We need a rechargeable ball for cats that rolls by itself and drags a tail they can chase and grab. It's for the large pet brand that already buys our other toys. They want 300,000 a year, and every autumn they reopen the price, so aim for a works cost of €4 or less, packed. It also has to build the same way every shift, because returns come off our invoice.

Their listing is already written: 3.7 V, 0.74 W, 1.5 hours of running on a charge. I'd like at least 1 m/s on a hard floor with a normally charged battery, and it must still get along on short-pile rugs. It should change direction by itself. One button, a light that shows it's on, and it wakes when the cat bats it. Keep it under 95 g. Without its loose tail it has to drop into their tray pocket, 75 x 90 mm and 60 mm deep. It charges from their own USB-C cable, whose plug body is up to 12.35 x 6.5 mm. Cats hang on to things, so the tail must take a 30 N pull. It will also get knocked off tables, so think of a 0.8 m fall on to tile. It's for dry rooms only, but there will be hair everywhere, and owners must be able to clear it off the axle without tools.

We have our own tool room, plastics and rubber presses, a small metal shop with turning and stamping, printing, and assembly lines. Around us are the usual suppliers for die castings, springs, textiles, electronics, batteries, motors, fasteners, foam and packaging. Tell me early if one of these targets is driving the cost.

The designer's answer:

**What the cat and the floor ask for**

I plan on 82 g, which is 0.80 N on the floor. On a short rug I allow 0.12 N of rolling drag and 0.08 N for the tail. At a wheel radius of 27 mm that is 0.20 × 27 = 5.4 mN m, and bearing friction brings it to about 6. Grip sets the upper limit. The drive leans on the tail, 45 mm behind the axle, which takes load off the wheel; at a friction of 0.55 it slips at 0.80 × 0.55 × 27 / (1 + 0.55 × 27 / 45) = 9 mN m. With the tail in the air the wheel carries everything, and slips at 0.80 × 0.55 × 27 = 12. So the motor stalls only when a cat holds the ball or it jams.

The listing fixes the battery: 0.74 W at 3.7 V is 0.2 A, and 1.5 hours of that is 0.3 Ah. The other loads are the 30 N pull and the fall.

**What the motor pushes against**

A motor inside a ball needs something to react against. One answer is a closed sphere with a hanging weight. Half of the 95 g limit hung 12 mm off centre gives 0.47 N × 12 = 5.6 mN m at most. At that mass the rug needs (0.12 × 95 / 82 + 0.08) × 27 = 5.9, so the ball would stand still. A tail on a closed sphere would also wind up.

Two driven wheels could steer, but they double the motor, gears and drive circuit, and the price aim rules that out.

I choose one driven barrel round a core that stands still. A C-shaped frame holds the core at both ends and carries the tail behind. The drive presses the tail's plug on the floor with 6.5 mN m / 45 mm = 0.14 N. When the motor reverses, the frame swings over the top, about 231 degrees from floor to floor, and the ball runs the other way. Lifting the tail takes under 3 mN m. The ball cannot steer; it turns by leaning on its round tread, by the cord's drag and by reversing.

The barrel is 54 mm across and 43 mm wide. The frame is 64 mm across its band, and 66.1 mm over the button's ring. From tread to plug end it is 79 mm long. All of this fits the tray.

**Twenty-two to one inside a 43 mm barrel**

One stage, a 10-tooth pinion in a 58-tooth ring, would give 0.4 mN m × 5.8 = 2.3 mN m before losses, which is too little. Two stages give 38/10 × 58/10 = 22. At 75% efficiency that is 0.4 × 22 × 0.75 = 6.6 mN m running; I count on 6.5. At stall 2.3 × 22 × 0.75 = 38, and I count on 35. At 10,000 rpm the barrel turns at 455 rpm, or 1.3 m/s.

The motor is a bought brushed one, 15.5 × 12 × 18.6 mm. A 25 mm can would widen the toy by 6.4 mm to 72.5 mm, nearly filling the tray, for torque that the floor can't use.

Teeth are module 0.4 and both centre distances are 9.6 mm, so motor and ring share the barrel's axis. The small gears have a profile shift of +0.4, which avoids nearly all undercutting at 10 teeth. At stall the last mesh carries 35 / 11.6 = 3.0 N. The pinion is nylon, the intermediate gear acetal, and the ring gear is moulded into an ABS shell.

**Bearings that cost nothing extra**

Ball bearings large enough to go round the window would spend the price aim on a light load. The barrel runs on greased plastic journals instead: 29.6 mm at the window end, at 0.7 m/s, and 9.5 mm at the gear end. The window bearing has 0.15 mm of radial gap and six grease grooves. End play is 0.2 mm each way.

**A core without a slip ring**

Cell, motor and board all stay in the core, so no current has to cross to the turning barrel. The 0.3 Ah cell lies ahead of the motor: 6.5 g at 12 mm offsets the weight of the frame's back. Foam pads hold it at its ends, and one on its back gives as it swells.

The board faces a clear end pane, so its lamp shows through. The lamp sits 10.5 mm from the axle, as the frame's hub covers the first 8.2 mm. The board also carries the button's switch on the axis, a vibration switch for waking, and the USB-C socket. The socket lies 11.5 mm below the axle, and a flat on the frame leaves 13 × 8.4 mm for the cable's plug.

Three leads run from the cell and two from the motor, through hatches, to plugs with different numbers of pins, so they can't be swapped. A resettable fuse covers a lasting stall.

**Getting hair off the axle**

Each end of the core has a flatted stub with a head. It slides into a slot in the frame, and a quarter turn hooks the head behind a lip, so the arms can't spread. A ring with a latch then shuts one slot, holds the button, and locks the core's flats against the motor's reaction. A fingernail pries it out at an estimated 12 N. Then the ball turns back and lifts out.

**Keeping hold of the tail**

The 6 mm braided cord is glued 11.5 mm deep in a plug: 30 N / (π × 6 × 11.5) = 0.14 MPa. Two square barbs hold the plug in the frame. Each finger is about 4.4 × 1.1 mm at the barb. Bending gives 15 N × 1.1 mm / 0.89 mm³ = 19 MPa, and tension adds 3. Polycarbonate yields near 60. The 19 + 3 = 22 MPa is for a straight pull, shared evenly; if a sideways one loads a single finger, it sees 2 × 22 = 44 MPa, and the notch at the barb's root comes on top.

**Skins, shells and tools**

At 300,000 a year, hard tools pay for themselves. Twelve pieces are injection moulded, with 0.5 to 1 degree of draft on most walls. Frame, core, plug, button and snap ring are polycarbonate, for the fall and for the snaps. The two outer shells are clear ABS, covered by the tread. Their walls are 1.2 mm, and 2.0 mm on the geared side.

The tread is silicone with 54 ribs. It is moulded 0.3 mm under size in radius and holds by its stretch. At a modulus of 2.5 MPa that presses it on with about 15 N in all, good for 15 × 0.5 × 25 ≈ 190 mN m, five times the stall torque.

**From board to tail**

1. Lay the board in the window shell.
2. Push the motor into the motor shell and press on the pinion, which then keeps the motor in. Join the two shells with two screws.
3. Push in the padded cell and plug in the leads through the hatches.
4. Set pin and intermediate gear, then the gear cover with four screws.
5. Slide on the plain shell, click in the snap ring, click on the geared shell, and stretch the tread over both.
6. Slide on the frame and turn it a quarter. Click in the ring with its button, then the tail.

For repair, the ring, frame, tread and shells come off in the reverse order. The tail's plug comes out only once the ball is out, when its barbs can be pinched from inside.

**Check against the brief**

- Works cost of €4: not costed. One brushed motor, moulded bearings and teeth, and no slip ring serve it. Which target drives the cost I can't say yet; quotes for the bought parts and our own press times must show it before tools are ordered.
- 300,000 a year: suits the processes; tool life and cycle times are not costed.
- The same build every shift: not shown. Board, lead plugs and button ring fit one way only, and the pinion's bore has its limits, 1.42 to 1.485 mm for a 1.52 mm knurl. Limits for the glue dose and the screws' torque must still be set, and all of them proved in a pilot run.
- 3.7 V: met by the cell. 0.74 W: to be tested.
- 1.5 hours: missed. 0.3 Ah / 0.2 A = 1.5 h exactly, with no reserve for an ageing cell or the low-voltage cut-off, so in use it falls short. The cell must hold more than 0.3 Ah, how much to be tested; a longer one may widen the barrel, for which the tray leaves 75 − 66.1 = 8.9 mm.
- 1 m/s: met at 3.7 V with 1.3 m/s. Near 3.0 V it falls to about 1 m/s.
- Short rugs: 6.5 against about 6 mN m, a thin margin. To be tested.
- Changing direction: by reversing only. The drive circuit can do it, but what makes the controller reverse by itself isn't in the model yet and must be laid down; behaviour in corners to be tested.
- Button: met with one, which closes its switch after 0.45 + 0.25 = 0.7 mm of the 1.3 mm it has free. Light: the lamp shines through the clear pane, beside the hub; how well it shows in daylight is to be tested. Waking at a tap: sensitivity to be tested.
- 95 g: met, at 82 g.
- Tray of 75 × 90 × 60 mm: met, at 66.1 × 79.2 × 54 mm.
- USB-C plug: met, with 13 × 8.4 mm free for 12.35 × 6.5 mm.
- 30 N pull: the glue holds on paper, at 0.14 MPa where polyurethane carries over 1. The plug's fingers are not shown to hold: notch and sideways pull must be worked out, and the fingers thickened if they fall short. The frame and the core's two stubs are to be tested.
- 0.8 m fall: to be tested.
- Hair without tools: missed at both bearings, to be tested at the stubs. The stubs come free by hand if the latch lets go near 12 N. Hair that works into the bearings stays there; the tread's lip only covers the gap at the window. With the tread peeled off, the plain shell must unclip from the snap ring by hand, which also frees the geared shell, so that the owner can pick the hair off both journals and leave the grease; whether such a catch survives the fall has to be tested. The model below still has the old catch and the 0.3 Ah cell, and I won't release it until both are changed.

Two more weak spots remain. The toy is not sealed against water, which suits dry rooms only, as the brief has it. The plug's rim rubs on the floor and will wear; that stays open until a running test shows how fast, and the rim must grow thicker if it doesn't last.

design.py (build123d, millimetres) builds the pieces and their assembly, and ends with product, the parts list, where each made piece names the folder of its shop programs. Its other words: bodies: what moves as one, the first standing still; joins: how the copies of a body hold; joints: a tree, each at 0 in the pose drawn; holds_by: the pair that keeps a setting, or hand, or load; stops: copies that meet at the end of a range; couples: gears, screws, belts and cables; followers: pushed along until they touch; rolls: how it runs on the floor; cables: drawn only; order: each copy with the way it comes from, and how far; show: about six seconds of the product at work; along: threaded on before the wire is fixed; in_place: wound, tied or threaded where it sits; yearly: how many are made in a year; spec: the ratings, loads, sizes and flows of such a product; turn: leaves its place by turning; drives: what moves each axis; tolerances: datums, sizes and fits that matter, by piece. Part 1 of 2:

FILE: design.py
"""Self-rolling cat toy ball: a ribbed barrel turns round a motor core that is locked in a clear C-frame with a cord tail.

The frame is drawn about the ball's centre, with x along the axle and the tail at -y.
Tread, shells, gear cover, buckle ring and button are drawn about the ball's centre too, with z along the axle (the window at -z), x forward and y up.
"""
import math

from build123d import *


DRAFT = 0.5
TAPER = math.tan(math.radians(DRAFT))
WALL = 1.2
LEAD_IN = 0.3
BLEND_R = 0.35  # in the inside corners of mouldings
RUNNING_GAP = 0.1  # on the radius of a moulded journal; those of the barrel have a grease for plastics, and run at 0.01 MPa and 0.7 m/s
END_PLAY = 0.2  # of the barrel, each way
CATCH_PLAY = 0.15  # behind a barb or a head

# Barrel
BARREL_R = 27
BARREL_END = 21.5
BARREL_END_R = 17.5
CROWN_R = (BARREL_END**2 + (BARREL_R - BARREL_END_R) ** 2) / (2 * (BARREL_R - BARREL_END_R))
RIBS = 54
RIB_DEPTH, RIB_END_DEPTH = 0.55, 0.05
RIB_SHARE = 0.7  # of the pitch; the rest is the groove
LIP_R = 14.5
FACE = 21  # the clear end faces lie just inside the tread's lips
TREAD_GRIP = 0.3  # the tread is moulded so much smaller in radius than the shells, and holds by its stretch

# Outer shells and snap ring
TREAD_DEPTH, PLAIN_DEPTH, GEARED_DEPTH = 2.2, 3.4, 4.2  # under the rib crests: the outside of both shells, and the inside of each; the gear's side is the stouter
SHELL_END = 20
RIM_R, CATCH_Z, BARB_WINDOW_END = 23, 2.6, 11
KEYS, KEY_W, KEY_L, KEY_TOP_R = 6, 3, 2.8, 24.6
SNAP_RING_R, SNAP_RING_BORE_R, SNAP_RING_HALF = 22.85, 21.65, 4.4
RING_BARBS, RING_BARB_W, RING_BARB_R = 3, 9, 23.35
END_WALL_Z = 19.5
COLLAR_END = 21.8
GREASE_GROOVES, GREASE_GROOVE_W, GREASE_GROOVE_DEPTH = 6, 1.5, 0.35

# Gearing, 22 to 1
MODULE, PRESSURE_ANGLE, SHIFT, BACKLASH = 0.4, 20, 0.4, 0.05
PINION_TEETH, WHEEL_TEETH, SMALL_TEETH, RING_TEETH = 10, 38, 10, 58
PINION_TIP_R, WHEEL_TIP_R, SMALL_TIP_R, RING_TIP_R = 2.53, 7.84, 2.53, 11.34
GEAR_CENTRE = MODULE * (PINION_TEETH + WHEEL_TEETH) / 2
GEAR_AT = (-GEAR_CENTRE, 0)
FIRST_STAGE, SECOND_STAGE = WHEEL_TEETH / PINION_TEETH, RING_TEETH / SMALL_TEETH
PINION_Z, PINION_L, PINION_BORE, PINION_MOUTH = 10.9, 3.4, 1.45, 1.8
PINION_BORE_BAND = [-0.03, 0.035]  # every bore grips the knurl, also when the nylon is damp
WHEEL_Z, WHEEL_W, WHEEL_WEB, SMALL_W = 11.1, 2.3, 1.5, 3.2
GEAR_HUB_D, GEAR_HUB_H, GEAR_BORE, GEAR_GATE_R = 3.2, 0.3, 1.58, 1.2
RING_Z, RING_W, RING_OUTER_R, RING_GAP = 14.2, 2.9, 13.6, 0.075  # RING_GAP: on the radius of the ring gear's journal
PIN_D, PIN_L, PIN_Z, PIN_HOLE_D, PIN_PLAY = 1.5, 10, 8.1, 1.52, 0.3  # the pin is shut in between two blind holes

# Motor and cell; the cell lies ahead of the motor, in the frame's plane, so that the toy stands level either way up
MOTOR_R, MOTOR_FLAT, MOTOR_L, MOTOR_Z = 7.75, 6, 18.6, 9  # the standard can 030
MOTOR_BOSS_D, MOTOR_BOSS_H, SHAFT_D, SHAFT_L, KNURL_D = 4.85, 1.2, 1.5, 5.8, 1.52
MOTOR_SEAT_D, MOTOR_PLAY = 4.92, 0.25
ARMATURE_D, ARMATURE_L = 9.4, 8
TAG_X, TAG_Y, TAG_L = -4.2, 2.2, 2
CELL_W, CELL_T, CELL_L, CELL_EDGE_R = 20.5, 9, 22, 2.5  # a 902020 pouch at its widest, with its protection board
CELL_X, CELL_Z, CELL_GUARD_L = 7.45, -11.7, 2  # its face toward the motor, its folded end, and the taped board at its other end
FOAM_W, FOAM_L, FOAM_T, FOAM_CORNER_R, FOAM_ROOM = 7, 14, 3, 1, 2.1  # a pad at each end of the cell, and one on its back, which gives as it swells
POCKET_R, POCKET_PLAY, POCKET_CORNER_R = 18.5, 0.1, 1.5
RAMP_Z, RAMP_H, RAMP_W, RAMP_ANGLE = 10.4, 1.3, 0.75, 26
END_PAD_X = CELL_X + 0.6 + FOAM_W / 2
LEAD_Y, LEAD_NOTCH_W, LEAD_NOTCH_Z = -7.7, 2.6, 6.8

# Core
CORE_DEPTH = 4  # its outside under the rib crests
JOINT_Z, FLANGE_T, FLANGE_R, FLANGE_GATE_Y = -5, 1.5, 19.9, 19.45
BELL_R, SKIRT_BORE_R = 21.15, 19.3
DECK_Z, PIN_BOSS_Z, BOSS_D = 10.4, 10.7, 4
CORE_SCREWS = [(0, y) for y in (17.4, -17.4)]
FRONT_SCREWS, REAR_SCREWS = [(4, y) for y in (15.3, -15.3)], [(-8, y) for y in (13.5, -13.5)]
COVER_SCREWS = FRONT_SCREWS + REAR_SCREWS
SCREW_D, SCREW_L, SCREW_PILOT, SCREW_CLEARANCE, PILOT_DEPTH = 1.7, 8, 1.45, 2, 7  # a pilot of 0.85 d, for polycarbonate
CORE_KEY_W, CORE_KEY_R = 3, 18.6
DOWELS, DOWEL_D, DOWEL_HOLE_D, DOWEL_H = [(10.5, y) for y in (12, -12)], 2, 2.1, 1.6
LEGS, LEG_D = [(-1.6, y) for y in (12.3, -12.3)], 2.6
RIB_TOP, SPOKE_W = 5.5, 5.2
HATCH_R, HATCH_END_R, HATCH_ANGLE = 9.8, 17.3, 131  # through two hatches in the flange the plugs go straight into the board
COVER_Z, COVER_T, COVER_R, COVER_BACK = 11.5, 2.1, 18.2, -11.5
TURRET_R, TURRET_UNDERSIDE, TURRET_TOP, WHEEL_BAY_R = 11, 17.1, 19, 8.5

# Window end and board
WINDOW_R, WINDOW_T, WINDOW_BORE_R, PANE_R = 14.8, 1.4, 13.7, 14.1  # the tread's lip runs in the rebate round the pane, and hides the bearing
SHOULDER_Z = -17.2
BOARD_R, BOARD_T, BOARD_Z = 14.8, 0.8, -16  # BOARD_Z: the side that faces the window
POSTS, POST_D, POST_HOLE_D = [(1.6, -4.2), (-7.8, 2)], 2.2, 2.3  # uneven, so that the board fits one way only; the first stands behind the motor
PORT_Y, PORT_W, PORT_H = -11.5, 9.2, 3.5  # opening for a USB Type-C receptacle
PORT_ROOM_W, PORT_ROOM_H = 13, 8.4  # free in the frame for a USB Type-C plug, whose body is 12.35 x 6.5 at most
USB_W, USB_H, USB_L = 8.94, 3.16, 5.5  # USB Type-C shell; its mouth is 8.34 x 2.56
SWITCH_W, SWITCH_D, SWITCH_BODY_H, SWITCH_H, SWITCH_TRAVEL = 4.2, 3.2, 1.8, 2.5, 0.25  # its longest travel
SENSOR_AT, SENSOR_D, SENSOR_L = (7, -5), 2.6, 6
LAMP_AT, LAMP_L, LAMP_W, LAMP_H = (0, 10.5), 3.2, 1.6, 1.1  # beside the frame's hub, so that it is seen through the pane
SOCKET_R, SOCKET_H, SOCKET_D, CONTACT_PITCH, CONTACT_R, PLUG_TOP = 12, 4.2, 3.2, 1.25, 12.45, 5.7  # Molex PicoBlade
MOTOR_SOCKET_ANGLE, CELL_SOCKET_ANGLE = 148, 210
WIRE_D, WIRE_BEND_R = 0.8, 2.4

# Axle stubs. Each is flatted, slides into a slot under its hub, and with a quarter turn hooks its head behind the hub's lip
JOURNAL_R, JOURNAL_END = 4.75, 22.4
END_STUB_R, END_STUB_FLAT, END_STUB_NECK_R, END_STUB_END = 4.7, 2.2, 3.6, 28.6  # on the gear cover
STUB_R = 5.8  # on the window
STUB_FLATS, STUB_NECK_R, STUB_END = (2.6, 3), 4.4, 27.4  # below and above: unlike, so that the buckle goes in only with the port below
HUB_LIP, RING_HUB_LIP, HEAD_ROOM = 26, 25.8, 0.3

# Frame
FRAME_R, BAND_BORE_R, BAND_HALF, BAND_CROWN, BAND_EDGE_R = 32, 29.5, 8, 0.9, 0.6
ARM_ANGLE, TIP_R, TIP_ANGLE, TIP_CORNER_R = 10, 12, 72, 5
WEB_T, TREAD_GAP = 1.5, 1.1
JAW_X = BARREL_END + TREAD_GAP  # where the frame's inner edges stand
HUB_R = 5.9
RING_HUB_R, RING_HUB_IN, RING_HUB_OUT, RING_HUB_BORE_R = 8.2, 24.4, 32.6, 5.95
NAIL_NOTCH_R, NAIL_NOTCH_DEPTH = 8, 0.9
TAIL_SOCKET_R, TAIL_SOCKET_TIP_R, TAIL_SOCKET_BLEND_R, TAIL_SOCKET_END, TAIL_BORE_R = 7.25, 6.85, 7.7, 38.5, 4.9

# Buckle ring and button
BUCKLE_R, BUCKLE_T, BUCKLE_LIP_T = 7.5, 1.5, 1.3
SLEEVE_R, SLEEVE_T = RING_HUB_BORE_R - RUNNING_GAP, 1.1
FINGER_SLIT, BARB_L, BARB_LAND = 1, 1.5, 0.3
LATCH_W, LATCH_BARB_H, LATCH_ANGLE, LATCH_ROOT_Z = 4, 0.85, 70, -31  # its barb is ramped, and lets go at about 12 N
LATCH_CATCH_Z = 0.1 - RING_HUB_IN
LATCH_CREST_Z = LATCH_CATCH_Z + LATCH_BARB_H / math.tan(math.radians(LATCH_ANGLE))
BUTTON_R, BUTTON_SUNK, BUTTON_FLANGE_R, BUTTON_GATE_X, BUTTON_STEM_R = 3.4, 0.1, 4.5, 4.1, 1.2  # flange and stem
BUTTON_LEG_W, BUTTON_LEG_Y, BUTTON_LEG_END = 2.4, 3.2, -27.4
EAR_W, EAR_L, EAR_R = 1.2, 1.4, 5.5  # an ear on the button rides in a window of the latch, so that the button stays in the buckle
BUTTON_FLANGE_Z = BUCKLE_LIP_T - BUCKLE_T - RING_HUB_OUT
BUTTON_PLAY = 0.45  # before it meets the switch, so that the core's end play can't press it
BUTTON_STROKE = 1.3  # free for the ear, so that the switch closes first, also when core and board give way by their play

# Tail
PLUG_R, PLUG_TIP_R, PLUG_L, PLUG_EDGE_R, CORD_SEAT = 6.2, 5, 13.5, 0.5, 11.5
FINGER_W, FINGER_T, FINGER_ROOT_Z, FINGER_GAP_ANGLE, BARB_H, BARB_BLEND_R = 4.6, 1.2, 0.8, 57, 0.55, 0.2
PLUG_CATCH_Z = TAIL_SOCKET_END - BAND_BORE_R + CATCH_PLAY  # just inside the band
CORD_D, KNOT_CORD_D, KNOT_SPACING = 6, 4.6, 4.7  # the braid draws thin inside the knot
KNOT_AT, KNOT_HEADING = (-31.5, -87, 6.4), 186
KNOT_HALF = [(0, 0, 1.1), (0.55, -0.75, 0.95), (1.05, -1.05, 0.3), (1.15, -0.7, -0.55), (0.75, 0.05, -0.85), (0.05, 0.55, -0.45), (-0.55, 0.2, 0.1), (-1.4, 0, 0.2)]
CORD_TO_KNOT = [(-2.5, -53, 3.1), (-5, -59, 3.1), (-8.5, -66, 3.2), (-13, -73.5, 4), (-18.5, -81, 5.5)]
CORD_FROM_KNOT = [(-44, -86.5, 6), (-53, -84.5, 4), (-65, -84, 3.2)]
CORD_BEYOND = [(-80, -86, 3.1), (-95, -91, 3.1), (-110, -99, 3.1), (-122, -110, 3.1)]

# At rest the plug hangs on its barbs, and its rim lies on the floor
PLUG_SHOULDER = TAIL_SOCKET_END + CATCH_PLAY
TAIL_L = PLUG_SHOULDER + PLUG_L
SKID = (TAIL_L - PLUG_EDGE_R, PLUG_TIP_R - PLUG_EDGE_R)
PITCH = math.degrees(math.asin((BARREL_R - PLUG_EDGE_R) / math.hypot(*SKID)) - math.atan2(SKID[1], SKID[0]))
CENTRE = Pos(0, 0, BARREL_R)
FRAME_PLACE = CENTRE * Rot(PITCH, 0, 0)
CORE_PLACE = FRAME_PLACE * Plane.YZ.location
BARREL_PLACE = CENTRE * Plane.YZ.location
PLUG_PLACE = FRAME_PLACE * Pos(0, -PLUG_SHOULDER, 0) * Rot(-90, 0, 0) * Rot(0, 0, 90)
UP = (Align.CENTER, Align.CENTER, Align.MIN)
DOWN = (Align.CENTER, Align.CENTER, Align.MAX)


def barrel_r(z, depth=0):
    """Radius at z of the surface that lies this deep under the rib crests."""
    return math.sqrt((CROWN_R - depth) ** 2 - z**2) - (CROWN_R - BARREL_R)


def barrel_z(r, depth=0):
    """Distance from the middle at which that surface has the radius r."""
    return math.sqrt((CROWN_R - depth) ** 2 - (r + CROWN_R - BARREL_R) ** 2)


def polar(r, angle):
    return (r * math.cos(math.radians(angle)), r * math.sin(math.radians(angle)))


def profile(*points, plane=Plane.XZ, blends=()):
    """A closed outline. A third number is the radius of the arc that leads to that point, positive if it turns clockwise. The corners nearest to blends are rounded."""
    with BuildSketch(plane) as outline:
        with BuildLine():
            for a, b in zip(points, points[1:] + points[:1]):
                if len(b) > 2:
                    RadiusArc(a[:2], b[:2], b[2])
                else:
                    Line(a[:2], b)
        make_face()
        for corner in blends:
            fillet(outline.vertices().sort_by_distance(corner)[0], BLEND_R)
    return outline.sketch


def flatted(r, flat, z):
    """A circle with two flats, at x = flat and x = -flat."""
    with BuildSketch(Plane.XY.offset(z)) as outline:
        Circle(r)
        Rectangle(2 * flat, 3 * r, mode=Mode.INTERSECT)
    return outline.sketch


def gear_outline(teeth, shift, root_r, tip_r, thinning, z):
    """Involute teeth, the first on +y."""
    pitch_r, alpha = MODULE * teeth / 2, math.radians(PRESSURE_ANGLE)
    base_r = pitch_r * math.cos(alpha)
    thickness = MODULE * (math.pi / 2 + 2 * shift * math.tan(alpha)) - thinning

    def half_angle(r):
        roll = math.acos(min(base_r / r, 1))
        return math.degrees(thickness / (2 * pitch_r) + math.tan(alpha) - alpha - math.tan(roll) + roll)

    radii = [root_r + (tip_r - root_r) * k / 4 for k in range(5)]
    with BuildSketch(Plane.XY.offset(z)) as outline:
        with BuildLine():
            for k in range(teeth):
                middle = 90 + 360 * k / teeth
                rising = [polar(r, middle - half_angle(r)) for r in radii]
                falling = [polar(r, middle + half_angle(r)) for r in reversed(radii)]
                Spline(rising)
                RadiusArc(rising[-1], falling[0], -tip_r)
                Spline(falling)
                RadiusArc(falling[-1], polar(root_r, middle + 360 / teeth - half_angle(root_r)), -root_r)
        make_face()
    return outline.sketch


def root_r(teeth, shift):
    return MODULE * (teeth / 2 + shift - 1.25)


def rib_outline(z):
    """The tread across the axle at z: round ribs with soft grooves, which run out at the ends."""
    crest, step = barrel_r(z), 360 / RIBS
    depth = RIB_DEPTH - (RIB_DEPTH - RIB_END_DEPTH) * (z / BARREL_END) ** 4
    flank, half = crest - depth * RIB_SHARE, step * RIB_SHARE / 2
    with BuildSketch(Plane.XY.offset(z)) as outline:
        with BuildLine():
            for angle in (90 + k * step for k in range(RIBS)):
                ThreePointArc(polar(flank, angle - half), polar(crest, angle), polar(flank, angle + half))
                ThreePointArc(polar(flank, angle + half), polar(crest - depth, angle + step / 2), polar(flank, angle + step - half))
        make_face()
    return outline.sketch


def make_tread():
    depth = TREAD_DEPTH + TREAD_GRIP
    end_r = barrel_r(SHELL_END, depth)
    with BuildPart() as tread:
        loft([rib_outline(BARREL_END * k / 3) for k in range(-3, 4)])
        revolve(profile((0, -SHELL_END), (end_r, -SHELL_END), (end_r, SHELL_END, depth - CROWN_R), (0, SHELL_END)), Axis.Z, mode=Mode.SUBTRACT)
        Cylinder(LIP_R, 3 * BARREL_END, mode=Mode.SUBTRACT)
    return tread.part


def rim_notches():
    """Notches in a shell's rim, which the lugs of the snap ring fill."""
    with BuildPart() as notches:
        with BuildSketch():
            with PolarLocations(RIM_R + 0.7, KEYS, 180 / KEYS):
                Rectangle(5, KEY_W + 0.4)
        extrude(amount=KEY_L / 2 + RUNNING_GAP, taper=4)
    return notches.part


def barb_windows(outer):
    """The outer or the inner part of a shell's windows for the snap ring. They run so far up the dome that the mould's halves meet in them, on a cone."""
    cone = profile((0, CATCH_Z), (RIM_R - 0.05, CATCH_Z), (barrel_r(BARB_WINDOW_END, TREAD_DEPTH) + 0.05, BARB_WINDOW_END), (0, BARB_WINDOW_END))
    with BuildPart() as windows:
        with BuildSketch(Plane.XY.offset(CATCH_Z)):
            with PolarLocations(RIM_R - 1, RING_BARBS):
                Rectangle(8, RING_BARB_W + 0.4)
        extrude(amount=BARB_WINDOW_END - CATCH_Z, taper=-DRAFT if outer else DRAFT)
        revolve(cone, Axis.Z, mode=Mode.SUBTRACT if outer else Mode.INTERSECT)
    return windows.part


def outer_shell(depth, *end, blends):
    """Half of the barrel, from its rim at z = 0; depth: of its inside; end: the outline of its bearing end, from outside to inside."""
    seat_z = SNAP_RING_HALF + 0.4
    with BuildPart() as shell:
        revolve(profile(
            (RIM_R + 0.4, 0), (barrel_r(0, TREAD_DEPTH), 0), (barrel_r(SHELL_END, TREAD_DEPTH), SHELL_END, TREAD_DEPTH - CROWN_R), *end,
            (barrel_r(seat_z + 1.5, depth), seat_z + 1.5, CROWN_R - depth), (RIM_R - 0.02, seat_z), (RIM_R + 0.04, 0.6), blends=blends), Axis.Z)
        add(rim_notches(), mode=Mode.SUBTRACT)
        add(barb_windows(outer=True), mode=Mode.SUBTRACT)
        add(barb_windows(outer=False), mode=Mode.SUBTRACT)
    return shell.part


def make_plain_shell():
    bore_r, thrust_z = WINDOW_R + 1.5 * RUNNING_GAP, END_PLAY - SHOULDER_Z
    corner = (barrel_r(thrust_z, PLAIN_DEPTH), thrust_z)
    with BuildPart() as shell:
        add(outer_shell(PLAIN_DEPTH, (bore_r, SHELL_END), (bore_r, thrust_z + LEAD_IN), (bore_r + LEAD_IN, thrust_z), corner, blends=[corner]))
        # Grooves hold the bearing's grease and catch grit; they are shut toward the outside
        with BuildSketch(Plane.XY.offset(thrust_z)):
            with PolarLocations(bore_r + GREASE_GROOVE_DEPTH - GREASE_GROOVE_W / 2, GREASE_GROOVES):
                Circle(GREASE_GROOVE_W / 2)
        extrude(amount=SHELL_END - 0.8 - thrust_z, mode=Mode.SUBTRACT)
    return shell.part


def make_ring_gear_shell():
    bore_r, face_r, teeth_end, floor_z = JOURNAL_R + RING_GAP, LIP_R + 0.04, RING_Z + RING_W, SHELL_END - 1.8
    with BuildPart() as shell:
        add(outer_shell(
            GEARED_DEPTH, (face_r, SHELL_END), (face_r, FACE), (HUB_R, FACE), (HUB_R, COLLAR_END), (bore_r, COLLAR_END), (bore_r, END_WALL_Z + LEAD_IN), (bore_r + LEAD_IN, END_WALL_Z),
            (RING_TIP_R - 0.12, END_WALL_Z), (RING_TIP_R - 0.02, teeth_end), (RING_TIP_R - 0.02, RING_Z), (RING_OUTER_R, RING_Z), (RING_OUTER_R + 0.1, floor_z), (barrel_r(floor_z, GEARED_DEPTH), floor_z),
            blends=[(face_r, SHELL_END), (HUB_R, FACE), (RING_OUTER_R, floor_z)]))
        # The gaps of an internal gear are the teeth of an external one
        extrude(gear_outline(RING_TEETH, SHIFT, RING_TIP_R, MODULE * (RING_TEETH / 2 + SHIFT + 1.25), -1.5 * BACKLASH, RING_Z), RING_W, (0, 0, 1), mode=Mode.SUBTRACT)
    return shell.part


def ring_barb_rooms(top):
    """The stretches of the snap ring that carry the barbs of one side, from its middle up to top."""
    with BuildPart() as rooms:
        with BuildSketch():
            with PolarLocations(SNAP_RING_R, RING_BARBS):
                Rectangle(6, RING_BARB_W)
        extrude(amount=top, taper=4)
    return rooms.part


def make_snap_ring():
    lean, root_r, catch_z = SNAP_RING_HALF * 2 * TAPER, SNAP_RING_R - 0.3, CATCH_Z + CATCH_PLAY / 2
    with BuildPart() as barbs:
        revolve(profile((root_r, 0), (SNAP_RING_R, 0), (SNAP_RING_R + lean, catch_z - 0.02), (RING_BARB_R, catch_z + 0.2), (RING_BARB_R, catch_z + 0.6), (SNAP_RING_R - lean, SNAP_RING_HALF), (root_r, SNAP_RING_HALF)), Axis.Z)
        add(ring_barb_rooms(SNAP_RING_HALF), mode=Mode.INTERSECT)
    with BuildPart() as ring:
        revolve(profile((SNAP_RING_R, 0), (SNAP_RING_R - lean, SNAP_RING_HALF), (SNAP_RING_BORE_R + lean, SNAP_RING_HALF), (SNAP_RING_BORE_R, 0),
                        (SNAP_RING_BORE_R + lean, -SNAP_RING_HALF), (SNAP_RING_R - lean, -SNAP_RING_HALF)), Axis.Z)
        # Barbs to the two sides take turns, so that each mould half reaches under those of the other
        add(barbs.part)
        add(barbs.part, rotation=(0, 180, 0))
        with PolarLocations(KEY_TOP_R, KEYS, 180 / KEYS):
            Box(KEY_TOP_R - root_r, KEY_W, KEY_L, align=(Align.MAX, Align.CENTER, Align.CENTER))
    return ring.part


def axle_stub(r, flats, neck_r, base_z, neck_z, head_z, end_z):
    """A stub along z with a flat below and above, and a neck behind its head. The neck flares toward the flats, so that it finds the lip of the hub."""
    low, high, flare = -flats[0], flats[1], 0.4
    with BuildPart() as stub:
        with BuildSketch(Plane.XY.offset(base_z)):
            Circle(r)
            with Locations((0, (low + high) / 2)):
                Rectangle(3 * r, high - low, mode=Mode.INTERSECT)
        extrude(amount=end_z - base_z, taper=DRAFT)
        chamfer(stub.edges().group_by(Axis.Z)[-1], LEAD_IN)
        with BuildPart(mode=Mode.SUBTRACT):
            extrude(profile(
                (low, neck_z - flare), (low + 2 * flare, neck_z), (high - 2 * flare, neck_z), (high, neck_z - flare),
                (high, head_z + flare), (high - 2 * flare, head_z), (low + 2 * flare, head_z), (low, head_z + flare), plane=Plane.YZ), 2 * r, both=True)
            Cylinder(neck_r, 4 * end_z, mode=Mode.SUBTRACT)
    return stub.part


def pilot():
    """The drafted hole for a screw, with a lead-in, from z = 0 downward."""
    r, lean = SCREW_PILOT / 2, PILOT_DEPTH * TAPER / 2
    with BuildPart() as hole:
        revolve(profile((0, 0), (SCREW_CLEARANCE / 2, 0), (r + lean, -LEAD_IN), (r - lean, -PILOT_DEPTH), (0, -PILOT_DEPTH)), Axis.Z)
    return hole.part


def make_window_shell():
    inner, bell_top, bell_bore_r = CORE_DEPTH + WALL, JOINT_Z + FLANGE_T, FLANGE_R + 1.5 * RUNNING_GAP
    window_back, guide_r = WINDOW_T - FACE, BUTTON_STEM_R + 2 * RUNNING_GAP
    with BuildPart() as shell:
        revolve(profile(
            (0, -FACE), (PANE_R - LEAD_IN, -FACE), (PANE_R, LEAD_IN - FACE), (PANE_R, window_back), (WINDOW_R - LEAD_IN, window_back), (WINDOW_R - 0.02, window_back + LEAD_IN),
            (WINDOW_R, SHOULDER_Z), (barrel_r(SHOULDER_Z, CORE_DEPTH), SHOULDER_Z), (BELL_R - 0.06, -barrel_z(BELL_R - 0.06, CORE_DEPTH), CORE_DEPTH - CROWN_R), (BELL_R, bell_top),
            (bell_bore_r + 0.2, bell_top), (bell_bore_r + 0.02, bell_top - 0.4), (bell_bore_r, JOINT_Z), (SKIRT_BORE_R, JOINT_Z),
            (SKIRT_BORE_R - 0.1, -barrel_z(SKIRT_BORE_R - 0.1, inner)), (barrel_r(BOARD_Z, inner), BOARD_Z, CROWN_R - inner),
            (WINDOW_BORE_R + 0.04, BOARD_Z), (WINDOW_BORE_R, window_back + WALL), (WINDOW_BORE_R - WALL, window_back), (0, window_back),
            blends=[(WINDOW_R, SHOULDER_Z)]), Axis.Z)
        # The stub, hollow, with a guide for the button's stem
        add(axle_stub(STUB_R, STUB_FLATS, STUB_NECK_R, FACE, RING_HUB_IN - CATCH_PLAY, RING_HUB_LIP + CATCH_PLAY, STUB_END), rotation=(0, 180, 0))
        with BuildSketch(Plane.XY.offset(window_back)):
            SlotOverall(2 * (STUB_NECK_R - WALL), 2 * guide_r + 0.2)
        extrude(amount=WALL - STUB_END - window_back, taper=DRAFT, mode=Mode.SUBTRACT)
        with Locations(-Plane.XY.offset(-STUB_END)):
            CounterSinkHole(guide_r, guide_r + LEAD_IN, WALL, 90)
        # Screw bosses and the key, joined to the wall and trimmed to the dome
        with BuildPart():
            with BuildSketch(Plane.XY.offset(BOARD_Z)):
                with Locations([(x, y + math.copysign(2, y)) for x, y in CORE_SCREWS]):
                    SlotCenterToCenter(4, BOSS_D + 0.3, rotation=90)
            extrude(amount=JOINT_Z - BOARD_Z, taper=2 * DRAFT)
            with BuildSketch(Plane.XY.offset(BOARD_Z)):
                with Locations((0.1 - CORE_KEY_R, 0)):
                    Rectangle(3, CORE_KEY_W + 0.2, align=(Align.MAX, Align.CENTER))
            extrude(amount=bell_top - BOARD_Z, taper=DRAFT)
            mid = CORE_DEPTH + WALL / 2
            revolve(profile((0, BOARD_Z), (barrel_r(BOARD_Z, mid), BOARD_Z), (BELL_R - 0.6, -barrel_z(BELL_R - 0.6, mid), mid - CROWN_R), (BELL_R - 0.6, 0), (0, 0)), Axis.Z, mode=Mode.INTERSECT)
        with Locations([(x, y, JOINT_Z) for x, y in CORE_SCREWS]):
            add(pilot(), mode=Mode.SUBTRACT)
        # Posts that place the board
        for (x, y), end in zip(POSTS, (MOTOR_Z - MOTOR_L - MOTOR_PLAY, BOARD_Z + BOARD_T + 2)):
            tip_r = POST_D / 2 - (end - window_back) * 1.2 * TAPER
            post = profile((0, window_back), (POST_D / 2, window_back), (tip_r, end - LEAD_IN), (tip_r - LEAD_IN, end), (0, end))
            revolve(Pos(x, y) * post, Axis((x, y, 0), (0, 0, 1)))
        # The port notches the pane's rim, and has a lead-in for the socket
        with BuildSketch(Plane.XY.offset(-FACE)):
            with Locations((0, PORT_Y)):
                SlotOverall(PORT_W, PORT_H)
                Rectangle(PORT_W, PORT_H, align=(Align.CENTER, Align.MAX))
        extrude(amount=WINDOW_T, mode=Mode.SUBTRACT)
        with BuildSketch(Plane.XY.offset(window_back)) as mouth:
            with Locations((0, PORT_Y + 0.25)):
                SlotOverall(PORT_W + 0.7, PORT_H + 0.5)
        extrude(amount=WALL + 0.5, mode=Mode.SUBTRACT)
        extrude(mouth.sketch, -0.6, taper=45, mode=Mode.SUBTRACT)
    return shell.part


def motor_bay(z):
    """Section of the slot for the motor, which widens toward its mouth."""
    more = RUNNING_GAP + (MOTOR_Z - z) * TAPER
    return flatted(MOTOR_R + more, MOTOR_FLAT + more, z)


def cell_bay(z, wall, lean):
    """The cell's pocket, or the wall round it, from z up to the gear cover; it narrows upward by lean."""
    more = wall + (z - CELL_Z) * TAPER
    with BuildPart() as bay:
        with BuildSketch(Plane.XY.offset(z)) as outline:
            Circle(POCKET_R + more)
            with Locations((CELL_X - more, 0)):
                Rectangle(POCKET_R, CELL_W + 2 * (POCKET_PLAY + more), align=(Align.MIN, Align.CENTER), mode=Mode.INTERSECT)
            fillet(outline.vertices(), POCKET_CORNER_R + more)
        extrude(amount=COVER_Z - z)
        draft(bay.faces().filter_by(Axis.Z, reverse=True), Plane.XY.offset(z), lean)
    return bay.part


def cell_pocket():
    return cell_bay(CELL_Z - FOAM_ROOM, 0, -DRAFT)


def hatches():
    """Openings in the flange over the board's sockets, on each side of its spoke."""
    far = polar(2 * FLANGE_R, HATCH_ANGLE)
    with BuildSketch(Plane.XY.offset(JOINT_Z)) as outline:
        Circle(HATCH_END_R)
        Circle(HATCH_R, mode=Mode.SUBTRACT)
        Polygon((0, 0), far, (far[0], -far[1]), align=None, mode=Mode.INTERSECT)
        Rectangle(2 * FLANGE_R, SPOKE_W, mode=Mode.SUBTRACT)
        fillet(outline.vertices(), 1)
    return outline.sketch


def make_motor_shell():
    flange_top, board_back = JOINT_Z + FLANGE_T, BOARD_Z + BOARD_T + 0.1
    tall = COVER_Z - flange_top
    with BuildPart() as shell:
        revolve(profile((0, JOINT_Z), (FLANGE_R - LEAD_IN, JOINT_Z), (FLANGE_R, JOINT_Z + LEAD_IN), (FLANGE_R, flange_top), (0, flange_top)), Axis.Z)
        extrude(hatches(), FLANGE_T, (0, 0, 1), mode=Mode.SUBTRACT)
        extrude(flatted(MOTOR_R + WALL + 0.25, MOTOR_FLAT + WALL + 0.25, flange_top), DECK_Z - flange_top, taper=DRAFT)
        with BuildPart():
            add(cell_bay(flange_top, WALL + 0.12, DRAFT))
            # Its rim is bevelled to clear the barrel
            revolve(profile((0, flange_top), (BARREL_R, flange_top), (barrel_r(COVER_Z, GEARED_DEPTH + 0.5), COVER_Z), (0, COVER_Z)), Axis.Z, mode=Mode.INTERSECT)
        # Towers for the gear cover's screws and dowels; ribs tie them to the cell's pocket and the motor's sleeve
        with BuildSketch(Plane.XY.offset(flange_top)):
            with Locations(COVER_SCREWS):
                Circle(BOSS_D / 2 + 0.2)
            with Locations(DOWELS):
                Circle(DOWEL_D / 2 + 0.5)
            for x, y in FRONT_SCREWS:
                SlotCenterPoint((x + 1.7, y - math.copysign(2.25, y)), (x, y), WALL + 0.2)
        extrude(amount=tall, taper=DRAFT)
        with BuildSketch(Plane.XY.offset(flange_top)):
            for x, y in REAR_SCREWS:
                SlotCenterPoint((0.75 * x, 0.75 * y), (x, y), WALL + 0.2)
        extrude(amount=RIB_TOP - flange_top, taper=DRAFT)
        with Locations([(x, y, COVER_Z) for x, y in DOWELS]):
            Cylinder(DOWEL_D / 2, DOWEL_H, align=UP)
        chamfer(shell.edges().group_by(Axis.Z)[-1], LEAD_IN)
        # Tower for the gear pin, and a gusset on the spoke
        with BuildSketch(Plane.XY.offset(flange_top)):
            SlotCenterPoint((1.5 - GEAR_CENTRE, 0), GEAR_AT, BOSS_D)
        extrude(amount=DECK_Z - flange_top, taper=DRAFT)
        with Locations((*GEAR_AT, DECK_Z)):
            Cylinder(GEAR_HUB_D / 2, PIN_BOSS_Z - DECK_Z, align=UP)
        with BuildPart():
            with BuildSketch(Plane.XY.offset(flange_top)):
                Rectangle(2 * FLANGE_R, WALL + 0.2)
            extrude(amount=RIB_TOP - flange_top, taper=DRAFT)
            extrude(profile((-GEAR_CENTRE, flange_top), (-GEAR_CENTRE, RIB_TOP), (-HATCH_END_R, flange_top + 1), (-HATCH_END_R, flange_top)), WALL, both=True, mode=Mode.INTERSECT)
        # The cell's floor and two legs back the board against the push of plug and button
        with BuildSketch(Plane.XY.offset(JOINT_Z)) as tongue:
            with Locations((MOTOR_FLAT - 1, 0)):
                Rectangle(END_PAD_X + FOAM_W / 2 + 1 - MOTOR_FLAT, FOAM_L + 0.2, align=(Align.MIN, Align.CENTER))
            fillet(tongue.vertices().group_by(Axis.X)[-1], FOAM_W / 2)
            with Locations((MOTOR_FLAT + 0.15, 0)):
                Rectangle(FLANGE_R, FLANGE_R, align=(Align.MIN, Align.CENTER), mode=Mode.INTERSECT)
        extrude(amount=board_back - JOINT_Z, taper=DRAFT)
        with Locations([(x, y, board_back) for x, y in LEGS]):
            Cone(LEG_D / 2 - 0.15, LEG_D / 2, JOINT_Z - board_back, align=UP)
        # Slot for the motor, pocket for the cell, and a notch for the cell's leads
        extrude(motor_bay(board_back), MOTOR_Z - board_back, taper=DRAFT, mode=Mode.SUBTRACT)
        add(cell_pocket(), mode=Mode.SUBTRACT)
        with BuildSketch(Plane.XY.offset(COVER_Z)):
            with Locations((CELL_X - WALL / 2, LEAD_Y - 0.2)):
                Rectangle(3 * WALL, LEAD_NOTCH_W)
        extrude(amount=LEAD_NOTCH_Z - COVER_Z, taper=3, mode=Mode.SUBTRACT)
        # A ramp in the pocket's rim squeezes the pad on the cell's back as it goes in
        ramp = profile((POCKET_R, RAMP_Z - RAMP_H), (POCKET_R + RAMP_W, RAMP_Z), (BELL_R, RAMP_Z), (BELL_R, COVER_Z), (POCKET_R, COVER_Z))
        revolve(Rot(0, 0, -RAMP_ANGLE / 2) * ramp, Axis.Z, RAMP_ANGLE, mode=Mode.SUBTRACT)
        with Locations(-Plane.XY.offset(MOTOR_Z)):
            CounterSinkHole(MOTOR_SEAT_D / 2, MOTOR_SEAT_D / 2 + LEAD_IN, DECK_Z - MOTOR_Z, 90)
        # Holes; the towers are cored from below
        with Locations((*GEAR_AT, PIN_BOSS_Z)):
            CounterSinkHole(PIN_HOLE_D / 2, PIN_HOLE_D / 2 + LEAD_IN, PIN_BOSS_Z - PIN_Z, 90)
        with Locations([(x, y, COVER_Z) for x, y in COVER_SCREWS]):
            add(pilot(), mode=Mode.SUBTRACT)
        with Locations([(x, y, JOINT_Z) for x, y in (*COVER_SCREWS, GEAR_AT)]):
            Cone(1, 0.9, COVER_Z - PILOT_DEPTH - 1 - JOINT_Z, align=UP, mode=Mode.SUBTRACT)
        with Locations([(x, y, flange_top) for x, y in CORE_SCREWS]):
            Cylinder(SCREW_CLEARANCE / 2, FLANGE_T, align=DOWN, mode=Mode.SUBTRACT)
        with Locations((-FLANGE_R, 0, JOINT_Z)):
            Box(2 * (FLANGE_R - CORE_KEY_R + 2 * RUNNING_GAP), CORE_KEY_W + 2 * RUNNING_GAP, FLANGE_T, align=UP, mode=Mode.SUBTRACT)
        # A flat on the flange keeps the gate's scar off the pilot
        split(bisect_by=Plane.ZX.offset(FLANGE_GATE_Y), keep=Keep.BOTTOM)
    return shell.part


def wheel_bay():
    """The room in the gear cover for the intermediate gear."""
    tall = TURRET_UNDERSIDE - COVER_Z
    with BuildPart() as bay:
        with Locations((*GEAR_AT, COVER_Z)):
            Cone(WHEEL_BAY_R, WHEEL_BAY_R - 0.06 * tall, tall, align=UP)
    return bay.part


def make_gear_cover():
    brim_top, thrust_z, bore_r = COVER_Z + COVER_T, END_WALL_Z - END_PLAY, TURRET_R - COVER_T
    hollow_r, hollow_end = JOURNAL_R - 1.6, JOURNAL_END - 1.6
    with BuildPart() as cover:
        # Brim, turret, thrust face and journal
        revolve(profile(
            (bore_r, COVER_Z), (COVER_R, COVER_Z), (COVER_R - 0.03, brim_top - LEAD_IN), (COVER_R - LEAD_IN, brim_top), (TURRET_R, brim_top),
            (TURRET_R - 0.06, TURRET_TOP - LEAD_IN), (TURRET_R - 0.06 - LEAD_IN, TURRET_TOP), (HUB_R + LEAD_IN, TURRET_TOP), (HUB_R, thrust_z),
            (JOURNAL_R, thrust_z), (JOURNAL_R - 0.03, JOURNAL_END - LEAD_IN), (JOURNAL_R - LEAD_IN, JOURNAL_END), (0, JOURNAL_END), (0, hollow_end),
            (hollow_r, hollow_end), (hollow_r + 0.05, TURRET_UNDERSIDE + 1), (hollow_r + 1, TURRET_UNDERSIDE), (bore_r - 0.1, TURRET_UNDERSIDE),
            blends=[(bore_r, TURRET_UNDERSIDE), (hollow_r, hollow_end)]), Axis.Z)
        split(bisect_by=Plane.YZ.offset(COVER_BACK), keep=Keep.TOP)
        add(wheel_bay(), mode=Mode.SUBTRACT)
        # Seat for the pad on the cell's end
        with BuildSketch(Plane.XY.offset(COVER_Z)):
            with Locations((END_PAD_X + FOAM_W / 2 + 0.3, 0)):
                RectangleRounded(2 * FOAM_W, FOAM_L + 0.6, FOAM_CORNER_R, align=(Align.MAX, Align.CENTER))
        extrude(amount=CELL_Z + CELL_L + FOAM_ROOM - COVER_Z, taper=3, mode=Mode.SUBTRACT)
        # Holes for screws, dowels and the gear pin
        with Locations([(x, y, brim_top) for x, y in COVER_SCREWS]):
            Cylinder(SCREW_CLEARANCE / 2, COVER_T, align=DOWN, mode=Mode.SUBTRACT)
        with BuildSketch(Plane.XY.offset(COVER_Z)):
            with Locations(DOWELS[0]):
                Circle(DOWEL_HOLE_D / 2)
            with Locations(DOWELS[1]):
                SlotCenterToCenter(0.3, DOWEL_HOLE_D, rotation=90)
        extrude(amount=COVER_T, mode=Mode.SUBTRACT)
        with Locations(Plane(origin=(*GEAR_AT, TURRET_UNDERSIDE), z_dir=(0, 0, -1))):
            CounterSinkHole(PIN_HOLE_D / 2, GEAR_GATE_R, PIN_Z + PIN_L + PIN_PLAY - TURRET_UNDERSIDE, 110)
        # The stub, hollow
        add(axle_stub(END_STUB_R, (END_STUB_FLAT, END_STUB_FLAT), END_STUB_NECK_R, JOURNAL_END, JOURNAL_END - 1, HUB_LIP + CATCH_PLAY, END_STUB_END))
        with BuildSketch(Plane.XY.offset(hollow_end)):
            SlotOverall(2 * (END_STUB_NECK_R - WALL - 0.2), 2 * (END_STUB_FLAT - WALL - 0.1))
        extrude(amount=END_STUB_END - WALL - hollow_end, taper=DRAFT, mode=Mode.SUBTRACT)
    return cover.part


def make_pinion():
    with BuildPart() as pinion:
        extrude(gear_outline(PINION_TEETH, SHIFT, root_r(PINION_TEETH, SHIFT), PINION_TIP_R, 0.6 * BACKLASH, 0), PINION_L, (0, 0, 1))
        with Locations(-Plane.XY):
            CounterSinkHole(PINION_BORE / 2, PINION_MOUTH / 2, PINION_L, 90)
    return pinion.part


def make_intermediate_gear():
    top, recess = WHEEL_W + SMALL_W, (WHEEL_W - WHEEL_WEB) / 2
    wheel_root_r = root_r(WHEEL_TEETH, -SHIFT)
    with BuildPart() as gear:
        extrude(gear_outline(WHEEL_TEETH, -SHIFT, wheel_root_r, WHEEL_TIP_R, BACKLASH, 0), WHEEL_W, (0, 0, 1))
        with BuildSketch(Plane.XY, Plane.XY.offset(WHEEL_W - recess)):
            Circle(wheel_root_r - WALL)
            Circle(SMALL_TIP_R + 0.2, mode=Mode.SUBTRACT)
        extrude(amount=recess, mode=Mode.SUBTRACT)
        extrude(gear_outline(SMALL_TEETH, SHIFT, root_r(SMALL_TEETH, SHIFT), SMALL_TIP_R, BACKLASH, WHEEL_W), SMALL_W, (0, 0, 1))
        with Locations((0, 0, top / 2)):
            Cylinder(GEAR_HUB_D / 2, top + 2 * GEAR_HUB_H)
            Hole(GEAR_BORE / 2)
    return gear.part


def band_section(plane):
    """The frame's band across its length, with r from the ball's centre: crowned outside, drafted inside."""
    lean = BAND_HALF * 2 * TAPER
    with BuildSketch(plane) as band:
        with BuildLine():
            ThreePointArc((FRAME_R - BAND_CROWN, -BAND_HALF), (FRAME_R, 0), (FRAME_R - BAND_CROWN, BAND_HALF))
            Polyline((FRAME_R - BAND_CROWN, BAND_HALF), (BAND_BORE_R + lean, BAND_HALF), (BAND_BORE_R, 0), (BAND_BORE_R + lean, -BAND_HALF), (FRAME_R - BAND_CROWN, -BAND_HALF))
        make_face()
        fillet([v for v in band.vertices() if abs(v.Y) > 1], BAND_EDGE_R)
    return band.sketch


def hub_slot(half, x0, x1):
    """A slot under a hub, from the axle downward, between x0 and x1."""
    deep = BAND_HALF + 1
    with BuildPart() as slot:
        with BuildSketch():
            with Locations(((x0 + x1) / 2, 0)):
                Rectangle(abs(x1 - x0), 2 * half)
        extrude(amount=-deep, taper=-DRAFT)
    return slot.part


def head_room():
    """The room behind the plain hub's lip in which the stub's head turns; it is open below."""
    r, end = END_STUB_R + CATCH_PLAY, END_STUB_END + HEAD_ROOM
    with BuildPart() as room:
        extrude(profile((-r, 0), (r, 0, r), plane=Plane.YZ.offset(HUB_LIP)), end - HUB_LIP, (1, 0, 0))
        extrude(profile((HUB_LIP, 0), (end, 0), (end - 2 * r * TAPER, 2 * r), (HUB_LIP + 2 * r * TAPER, 2 * r)), 2 * r, both=True, mode=Mode.INTERSECT)
        add(hub_slot(r, HUB_LIP, end))
    return room.part


def axle_bores():
    """What lies along the axle in both hubs: the buckle's bore, a notch for its latch, the nail notch and the bores of the two lips."""
    lip_r, end_lip_r, deep_r = STUB_NECK_R + RUNNING_GAP, END_STUB_NECK_R + RUNNING_GAP, RING_HUB_BORE_R - 0.06
    with BuildPart() as bores:
        revolve(profile(
            (-RING_HUB_OUT, 0), (-RING_HUB_OUT, RING_HUB_BORE_R + 0.5), (0.5 - RING_HUB_OUT, RING_HUB_BORE_R), (-RING_HUB_LIP, deep_r), (-RING_HUB_LIP, lip_r),
            (BARREL_END, end_lip_r + 0.04), (HUB_LIP + 0.1, end_lip_r), (HUB_LIP + 0.1, 0), plane=Plane.XY), Axis.X)
        with BuildSketch(Plane.YZ.offset(-RING_HUB_LIP)):
            Circle(deep_r)
            Rectangle(LATCH_W + 0.6, RING_HUB_R, align=(Align.CENTER, Align.MIN), mode=Mode.INTERSECT)
        extrude(amount=RING_HUB_LIP - JAW_X, taper=DRAFT)
        with Locations((NAIL_NOTCH_DEPTH - NAIL_NOTCH_R - RING_HUB_OUT, 0)):
            Cylinder(NAIL_NOTCH_R, 2 * RING_HUB_R + 1)
    return bores.part


def make_frame():
    lean, high = BAND_HALF * 2 * TAPER, BAND_HALF + 1
    tip_centre, mid_r = polar(FRAME_R - TIP_R, ARM_ANGLE), (FRAME_R + BAND_BORE_R) / 2
    tip_mid_r = mid_r - (FRAME_R - TIP_R)
    with BuildPart() as frame:
        # Band: an arc round the back, and a tip that curls in at each end
        revolve(band_section(Plane.XZ.rotated((0, 0, 180 - ARM_ANGLE))), Axis.Z, 180 + 2 * ARM_ANGLE)
        with BuildPart():
            revolve(band_section(Plane.XZ.rotated((0, 0, ARM_ANGLE))), Axis((*tip_centre, 0), (0, 0, 1)), TIP_ANGLE)
            corner = (JAW_X + lean / 2, BAND_HALF - TIP_CORNER_R + 0.2)
            extrude(profile((JAW_X, 0), corner, (corner[0] + TIP_CORNER_R, BAND_HALF + 0.2, TIP_CORNER_R), (0, high), (0, -high),
                            (corner[0] + TIP_CORNER_R, -BAND_HALF - 0.2), (corner[0], -corner[1], TIP_CORNER_R)), FRAME_R, both=True, mode=Mode.SUBTRACT)
            mirror(about=Plane.YZ)
        # Hubs, their inner faces drafted from the middle plane
        with BuildPart():
            revolve(profile((-RING_HUB_OUT, 0), (-RING_HUB_OUT, BUCKLE_R + 0.1), (WALL - RING_HUB_OUT, RING_HUB_R), (-JAW_X, RING_HUB_R), (-JAW_X, 0), plane=Plane.XY), Axis.X)
            with BuildSketch(Plane.YZ.offset(BARREL_END)):
                Circle(HUB_R)
            extrude(amount=BAND_BORE_R + 0.5 - BARREL_END)
            extrude(profile((JAW_X, 0), (JAW_X + lean, high), (-RING_HUB_IN - lean / 2, high), (-RING_HUB_IN, 0), (-RING_HUB_IN - lean / 2, -high), (JAW_X + lean, -high)),
                    high, both=True, mode=Mode.SUBTRACT)
        # Gusset on the plain hub
        extrude(profile((JAW_X + 0.6, HUB_R - 0.5), (BAND_BORE_R + 0.5, HUB_R - 0.5), (BAND_BORE_R + 0.5, BAND_HALF - 0.6), (BAND_BORE_R - 1, BAND_HALF - 0.6), (JAW_X + 0.6, HUB_R + 0.3)), WEB_T / 2, both=True)
        # Web in the middle plane, clear of the tread, the window's stub and the plug's barbs
        with BuildSketch():
            (arm_x, arm_y), (tip_x, tip_y) = polar(mid_r, ARM_ANGLE), (tip_centre[0], tip_centre[1] + tip_mid_r)
            add(profile((0, -mid_r, -mid_r), (arm_x, arm_y, -mid_r), (tip_x, tip_y, -tip_mid_r), (-tip_x, tip_y), (-arm_x, arm_y, -tip_mid_r), plane=Plane.XY))
            edge_x = JAW_X + 0.05
            edge_y = -barrel_r(edge_x, -TREAD_GAP)
            add(profile((edge_x, FRAME_R), (-edge_x, FRAME_R), (-edge_x, edge_y), (edge_x, edge_y, -CROWN_R - TREAD_GAP), plane=Plane.XY), mode=Mode.SUBTRACT)
            with Locations((-RING_HUB_IN - 0.05, 0)):
                Rectangle(4, 2 * (RING_HUB_BORE_R + 0.9), align=(Align.MIN, Align.CENTER), mode=Mode.SUBTRACT)
            with Locations((0, -BAND_BORE_R)):
                Rectangle(2 * PLUG_R, 6, mode=Mode.SUBTRACT)
        extrude(amount=WEB_T / 2, both=True)
        # Tail socket, tapered and blended into the band
        blend_y = BAND_CROWN - FRAME_R
        revolve(profile(
            (0, -BAND_BORE_R - 0.8), (TAIL_SOCKET_BLEND_R, -BAND_BORE_R - 0.8), (TAIL_SOCKET_BLEND_R, blend_y), (TAIL_SOCKET_R, blend_y - 1.2, -2),
            (TAIL_SOCKET_TIP_R, 0.6 - TAIL_SOCKET_END), (TAIL_SOCKET_TIP_R - 0.6, -TAIL_SOCKET_END, 0.6), (0, -TAIL_SOCKET_END), plane=Plane.XY), Axis.Y)
        revolve(tail_bore(), Axis.Y, mode=Mode.SUBTRACT)
        add(axle_bores(), mode=Mode.SUBTRACT)
        # Slots for the two stubs, and a flat that lets the charging plug pass
        add(head_room(), mode=Mode.SUBTRACT)
        add(hub_slot(END_STUB_FLAT + RUNNING_GAP, BARREL_END, HUB_LIP + 1), mode=Mode.SUBTRACT)
        add(hub_slot(max(STUB_FLATS) + RUNNING_GAP, -JAW_X, -STUB_END - HEAD_ROOM), mode=Mode.SUBTRACT)
        half, level = PORT_ROOM_W / 2, PORT_Y + PORT_ROOM_H / 2
        extrude(profile((-half, level), (half, level), (half + 4, -high), (-half - 4, -high), plane=Plane.YZ), RING_HUB_OUT, (-1, 0, 0), mode=Mode.SUBTRACT)
        # A flat inside the band, on which the plug's barbs catch at any turn
        flat = profile((-BAND_BORE_R, 0), (-BAND_BORE_R - high * 2 * TAPER, high), (-BARREL_R, high), (-BARREL_R, -high), (-BAND_BORE_R - high * 2 * TAPER, -high), plane=Plane.YZ)
        extrude(flat, TAIL_BORE_R + BARB_H + LEAD_IN, both=True, mode=Mode.SUBTRACT)
    return frame.part


def tail_bore():
    """Half section of the socket's bore, about Y."""
    inside = BARREL_R + 1
    return profile((0, -inside), (TAIL_BORE_R - 0.1, -inside), (TAIL_BORE_R, 0.5 - TAIL_SOCKET_END), (TAIL_BORE_R + 0.5, -TAIL_SOCKET_END), (0, -TAIL_SOCKET_END), plane=Plane.XY)


def ear_window():
    """The window in the buckle's latch in which the button's ear rides."""
    start, end = BUTTON_LEG_END - EAR_L - 0.2, BUTTON_LEG_END + BUTTON_STROKE
    with BuildPart() as window:
        with Locations((0, BUTTON_FLANGE_R, start)):
            Box(EAR_W + 0.4, 2, end - start, align=(Align.CENTER, Align.MIN, Align.MIN))
    return window.part

def make_buckle_ring():
    face_z, end_z = -RING_HUB_OUT - BUCKLE_T, -RING_HUB_LIP - HEAD_ROOM
    bore_r, lip_r, lip_z, tip_r = SLEEVE_R - SLEEVE_T, BUTTON_R + 2 * RUNNING_GAP, face_z + BUCKLE_LIP_T, SLEEVE_R - 0.08
    crest_z, (low, high) = LATCH_CREST_Z, STUB_FLATS
    with BuildPart() as ring:
        revolve(profile(
            (lip_r + LEAD_IN, face_z), (BUCKLE_R - 1, face_z), (BUCKLE_R, face_z + 1, -1), (BUCKLE_R, -RING_HUB_OUT), (SLEEVE_R, -RING_HUB_OUT),
            (tip_r, -RING_HUB_IN - LEAD_IN), (tip_r - LEAD_IN, -RING_HUB_IN), (bore_r + 0.02, -RING_HUB_IN), (bore_r - 0.06, lip_z), (lip_r, lip_z), (lip_r, face_z + LEAD_IN),
            blends=[(SLEEVE_R, -RING_HUB_OUT)]), Axis.Z)
        # Only a tongue passes the hub's lip: it shuts the slot and keys the buckle to the frame
        with BuildSketch(Plane.XY.offset(end_z)):
            Rectangle(4 * BUCKLE_R, 4 * BUCKLE_R)
            Rectangle(2 * high, BUCKLE_R, align=(Align.CENTER, Align.MAX), mode=Mode.SUBTRACT)
        extrude(amount=RING_HUB_LIP + end_z + 3, mode=Mode.SUBTRACT)
        # The sleeve's end is forked, and holds the stub by its flats against the motor's torque
        left, right, floor_z = -low - RUNNING_GAP / 2, high + RUNNING_GAP / 2, -STUB_END - HEAD_ROOM
        extrude(profile(
            (left, floor_z), (right, floor_z), (right, end_z - LEAD_IN), (right + LEAD_IN, end_z), (left - LEAD_IN, end_z), (left, end_z - LEAD_IN), plane=Plane.YZ), BUCKLE_R, both=True, mode=Mode.SUBTRACT)
        # The latch
        with BuildSketch(Plane.XY.offset(LATCH_ROOT_Z)):
            Rectangle(LATCH_W + 2 * FINGER_SLIT, BUCKLE_R, align=(Align.CENTER, Align.MIN))
        extrude(amount=end_z - LATCH_ROOT_Z, taper=-DRAFT, mode=Mode.SUBTRACT)
        add(finger(
            LATCH_W, (bore_r - 0.03, LATCH_ROOT_Z), (SLEEVE_R - 0.02, LATCH_ROOT_Z), (tip_r, LATCH_CATCH_Z), (tip_r + LATCH_BARB_H, crest_z), (tip_r + LATCH_BARB_H, crest_z + BARB_LAND),
            (tip_r - 0.2, crest_z + BARB_L), (bore_r + LEAD_IN, crest_z + BARB_L), (bore_r + 0.05, crest_z + BARB_L - LEAD_IN)))
        add(ear_window(), mode=Mode.SUBTRACT)
    return ring.part


def finger(width, *section):
    """A spring finger on the +y side of a sleeve, from its half section (r, z), which starts at the root."""
    root_z, top = section[0][1], max(point[1] for point in section)
    with BuildPart() as piece:
        revolve(profile(*section), Axis.Z)
        extrude(profile((-width / 2, root_z), (width / 2, root_z), (width / 2 - 0.1, top), (0.1 - width / 2, top)), BUCKLE_R, (0, 1, 0), mode=Mode.INTERSECT)
    return piece.part


def make_button():
    face_z, flange_z = BUTTON_SUNK - RING_HUB_OUT - BUCKLE_T, BUTTON_FLANGE_Z
    tip_z, ear_z = BOARD_Z - SWITCH_H - BUTTON_PLAY, BUTTON_LEG_END - EAR_L
    with BuildPart() as button:
        revolve(profile(
            (0, face_z), (BUTTON_R - 0.5, face_z), (BUTTON_R, face_z + 0.5, -0.5), (BUTTON_R, flange_z), (BUTTON_FLANGE_R, flange_z), (BUTTON_FLANGE_R, flange_z + 1),
            (BUTTON_R - 0.6, flange_z + 1), (BUTTON_R - 0.7, flange_z), (BUTTON_STEM_R + 0.1, flange_z), (BUTTON_STEM_R - 0.05, tip_z - LEAD_IN), (BUTTON_STEM_R - 0.05 - LEAD_IN, tip_z), (0, tip_z)), Axis.Z)
        # Two legs guide it in the buckle, and the upper one carries the ear
        with BuildSketch(Plane.XY.offset(flange_z + 1)):
            Circle(BUTTON_FLANGE_R)
            Rectangle(BUTTON_LEG_W, 3 * BUTTON_FLANGE_R, mode=Mode.INTERSECT)
            Rectangle(BUTTON_FLANGE_R, 2 * BUTTON_LEG_Y, mode=Mode.SUBTRACT)
        extrude(amount=BUTTON_LEG_END - flange_z - 1, taper=DRAFT)
        root_r = BUTTON_FLANGE_R - 0.3
        extrude(profile((root_r, ear_z), (BUTTON_FLANGE_R, ear_z), (EAR_R, BUTTON_LEG_END - LEAD_IN), (EAR_R, BUTTON_LEG_END), (root_r, BUTTON_LEG_END), plane=Plane.YZ), EAR_W / 2, both=True)
        # A flat on the flange keeps the gate's scar off the bore
        split(bisect_by=Plane.YZ.offset(BUTTON_GATE_X), keep=Keep.BOTTOM)
    return button.part


def make_tail_plug():
    spigot_r, bore_r = TAIL_BORE_R - RUNNING_GAP / 2, CORD_D / 2 + 0.05  # the spigot is slit, and yields where the bore is tight
    end_z, floor_z, tip_z = PLUG_CATCH_Z - 0.5, CORD_SEAT - PLUG_L, PLUG_CATCH_Z + BARB_L
    inner_r, neck_r = spigot_r - FINGER_T - 0.1, spigot_r - 0.09
    with BuildPart() as plug:
        revolve(profile(
            (bore_r + 0.45, -PLUG_L), (PLUG_TIP_R - PLUG_EDGE_R, -PLUG_L), (PLUG_TIP_R, PLUG_EDGE_R - PLUG_L, -PLUG_EDGE_R), (PLUG_R, -1), (PLUG_R, 0), (spigot_r, 0), (spigot_r - 0.08, end_z - LEAD_IN), (spigot_r - 0.08 - LEAD_IN, end_z),
            (inner_r + 0.1, end_z), (inner_r, 0), (0, 0), (0, floor_z), (bore_r, floor_z), (bore_r + 0.1, 0.4 - PLUG_L), blends=[(spigot_r, 0), (inner_r, 0)]), Axis.Z)
        # Two fingers keep their whole section up to square barbs, which have a round root
        with BuildSketch(Plane.XY.offset(FINGER_ROOT_Z)):
            with PolarLocations(0, 2):
                Polygon(*[polar(r, 90 + angle) for r, angle in ((2, FINGER_GAP_ANGLE), (2, -FINGER_GAP_ANGLE), (2 * PLUG_R, -FINGER_GAP_ANGLE), (2 * PLUG_R, FINGER_GAP_ANGLE))], align=None)
        extrude(amount=end_z, taper=-DRAFT, mode=Mode.SUBTRACT)
        with PolarLocations(0, 2):
            add(finger(
                FINGER_W, (inner_r + 0.02, FINGER_ROOT_Z), (spigot_r - 0.02, FINGER_ROOT_Z), (neck_r - 0.02, PLUG_CATCH_Z - BARB_BLEND_R), (neck_r - 0.02 + BARB_BLEND_R, PLUG_CATCH_Z, BARB_BLEND_R),
                (neck_r + BARB_H, PLUG_CATCH_Z), (neck_r + BARB_H, PLUG_CATCH_Z + BARB_LAND), (neck_r - LEAD_IN, tip_z), (inner_r + 0.12, tip_z)))
    return plug.part
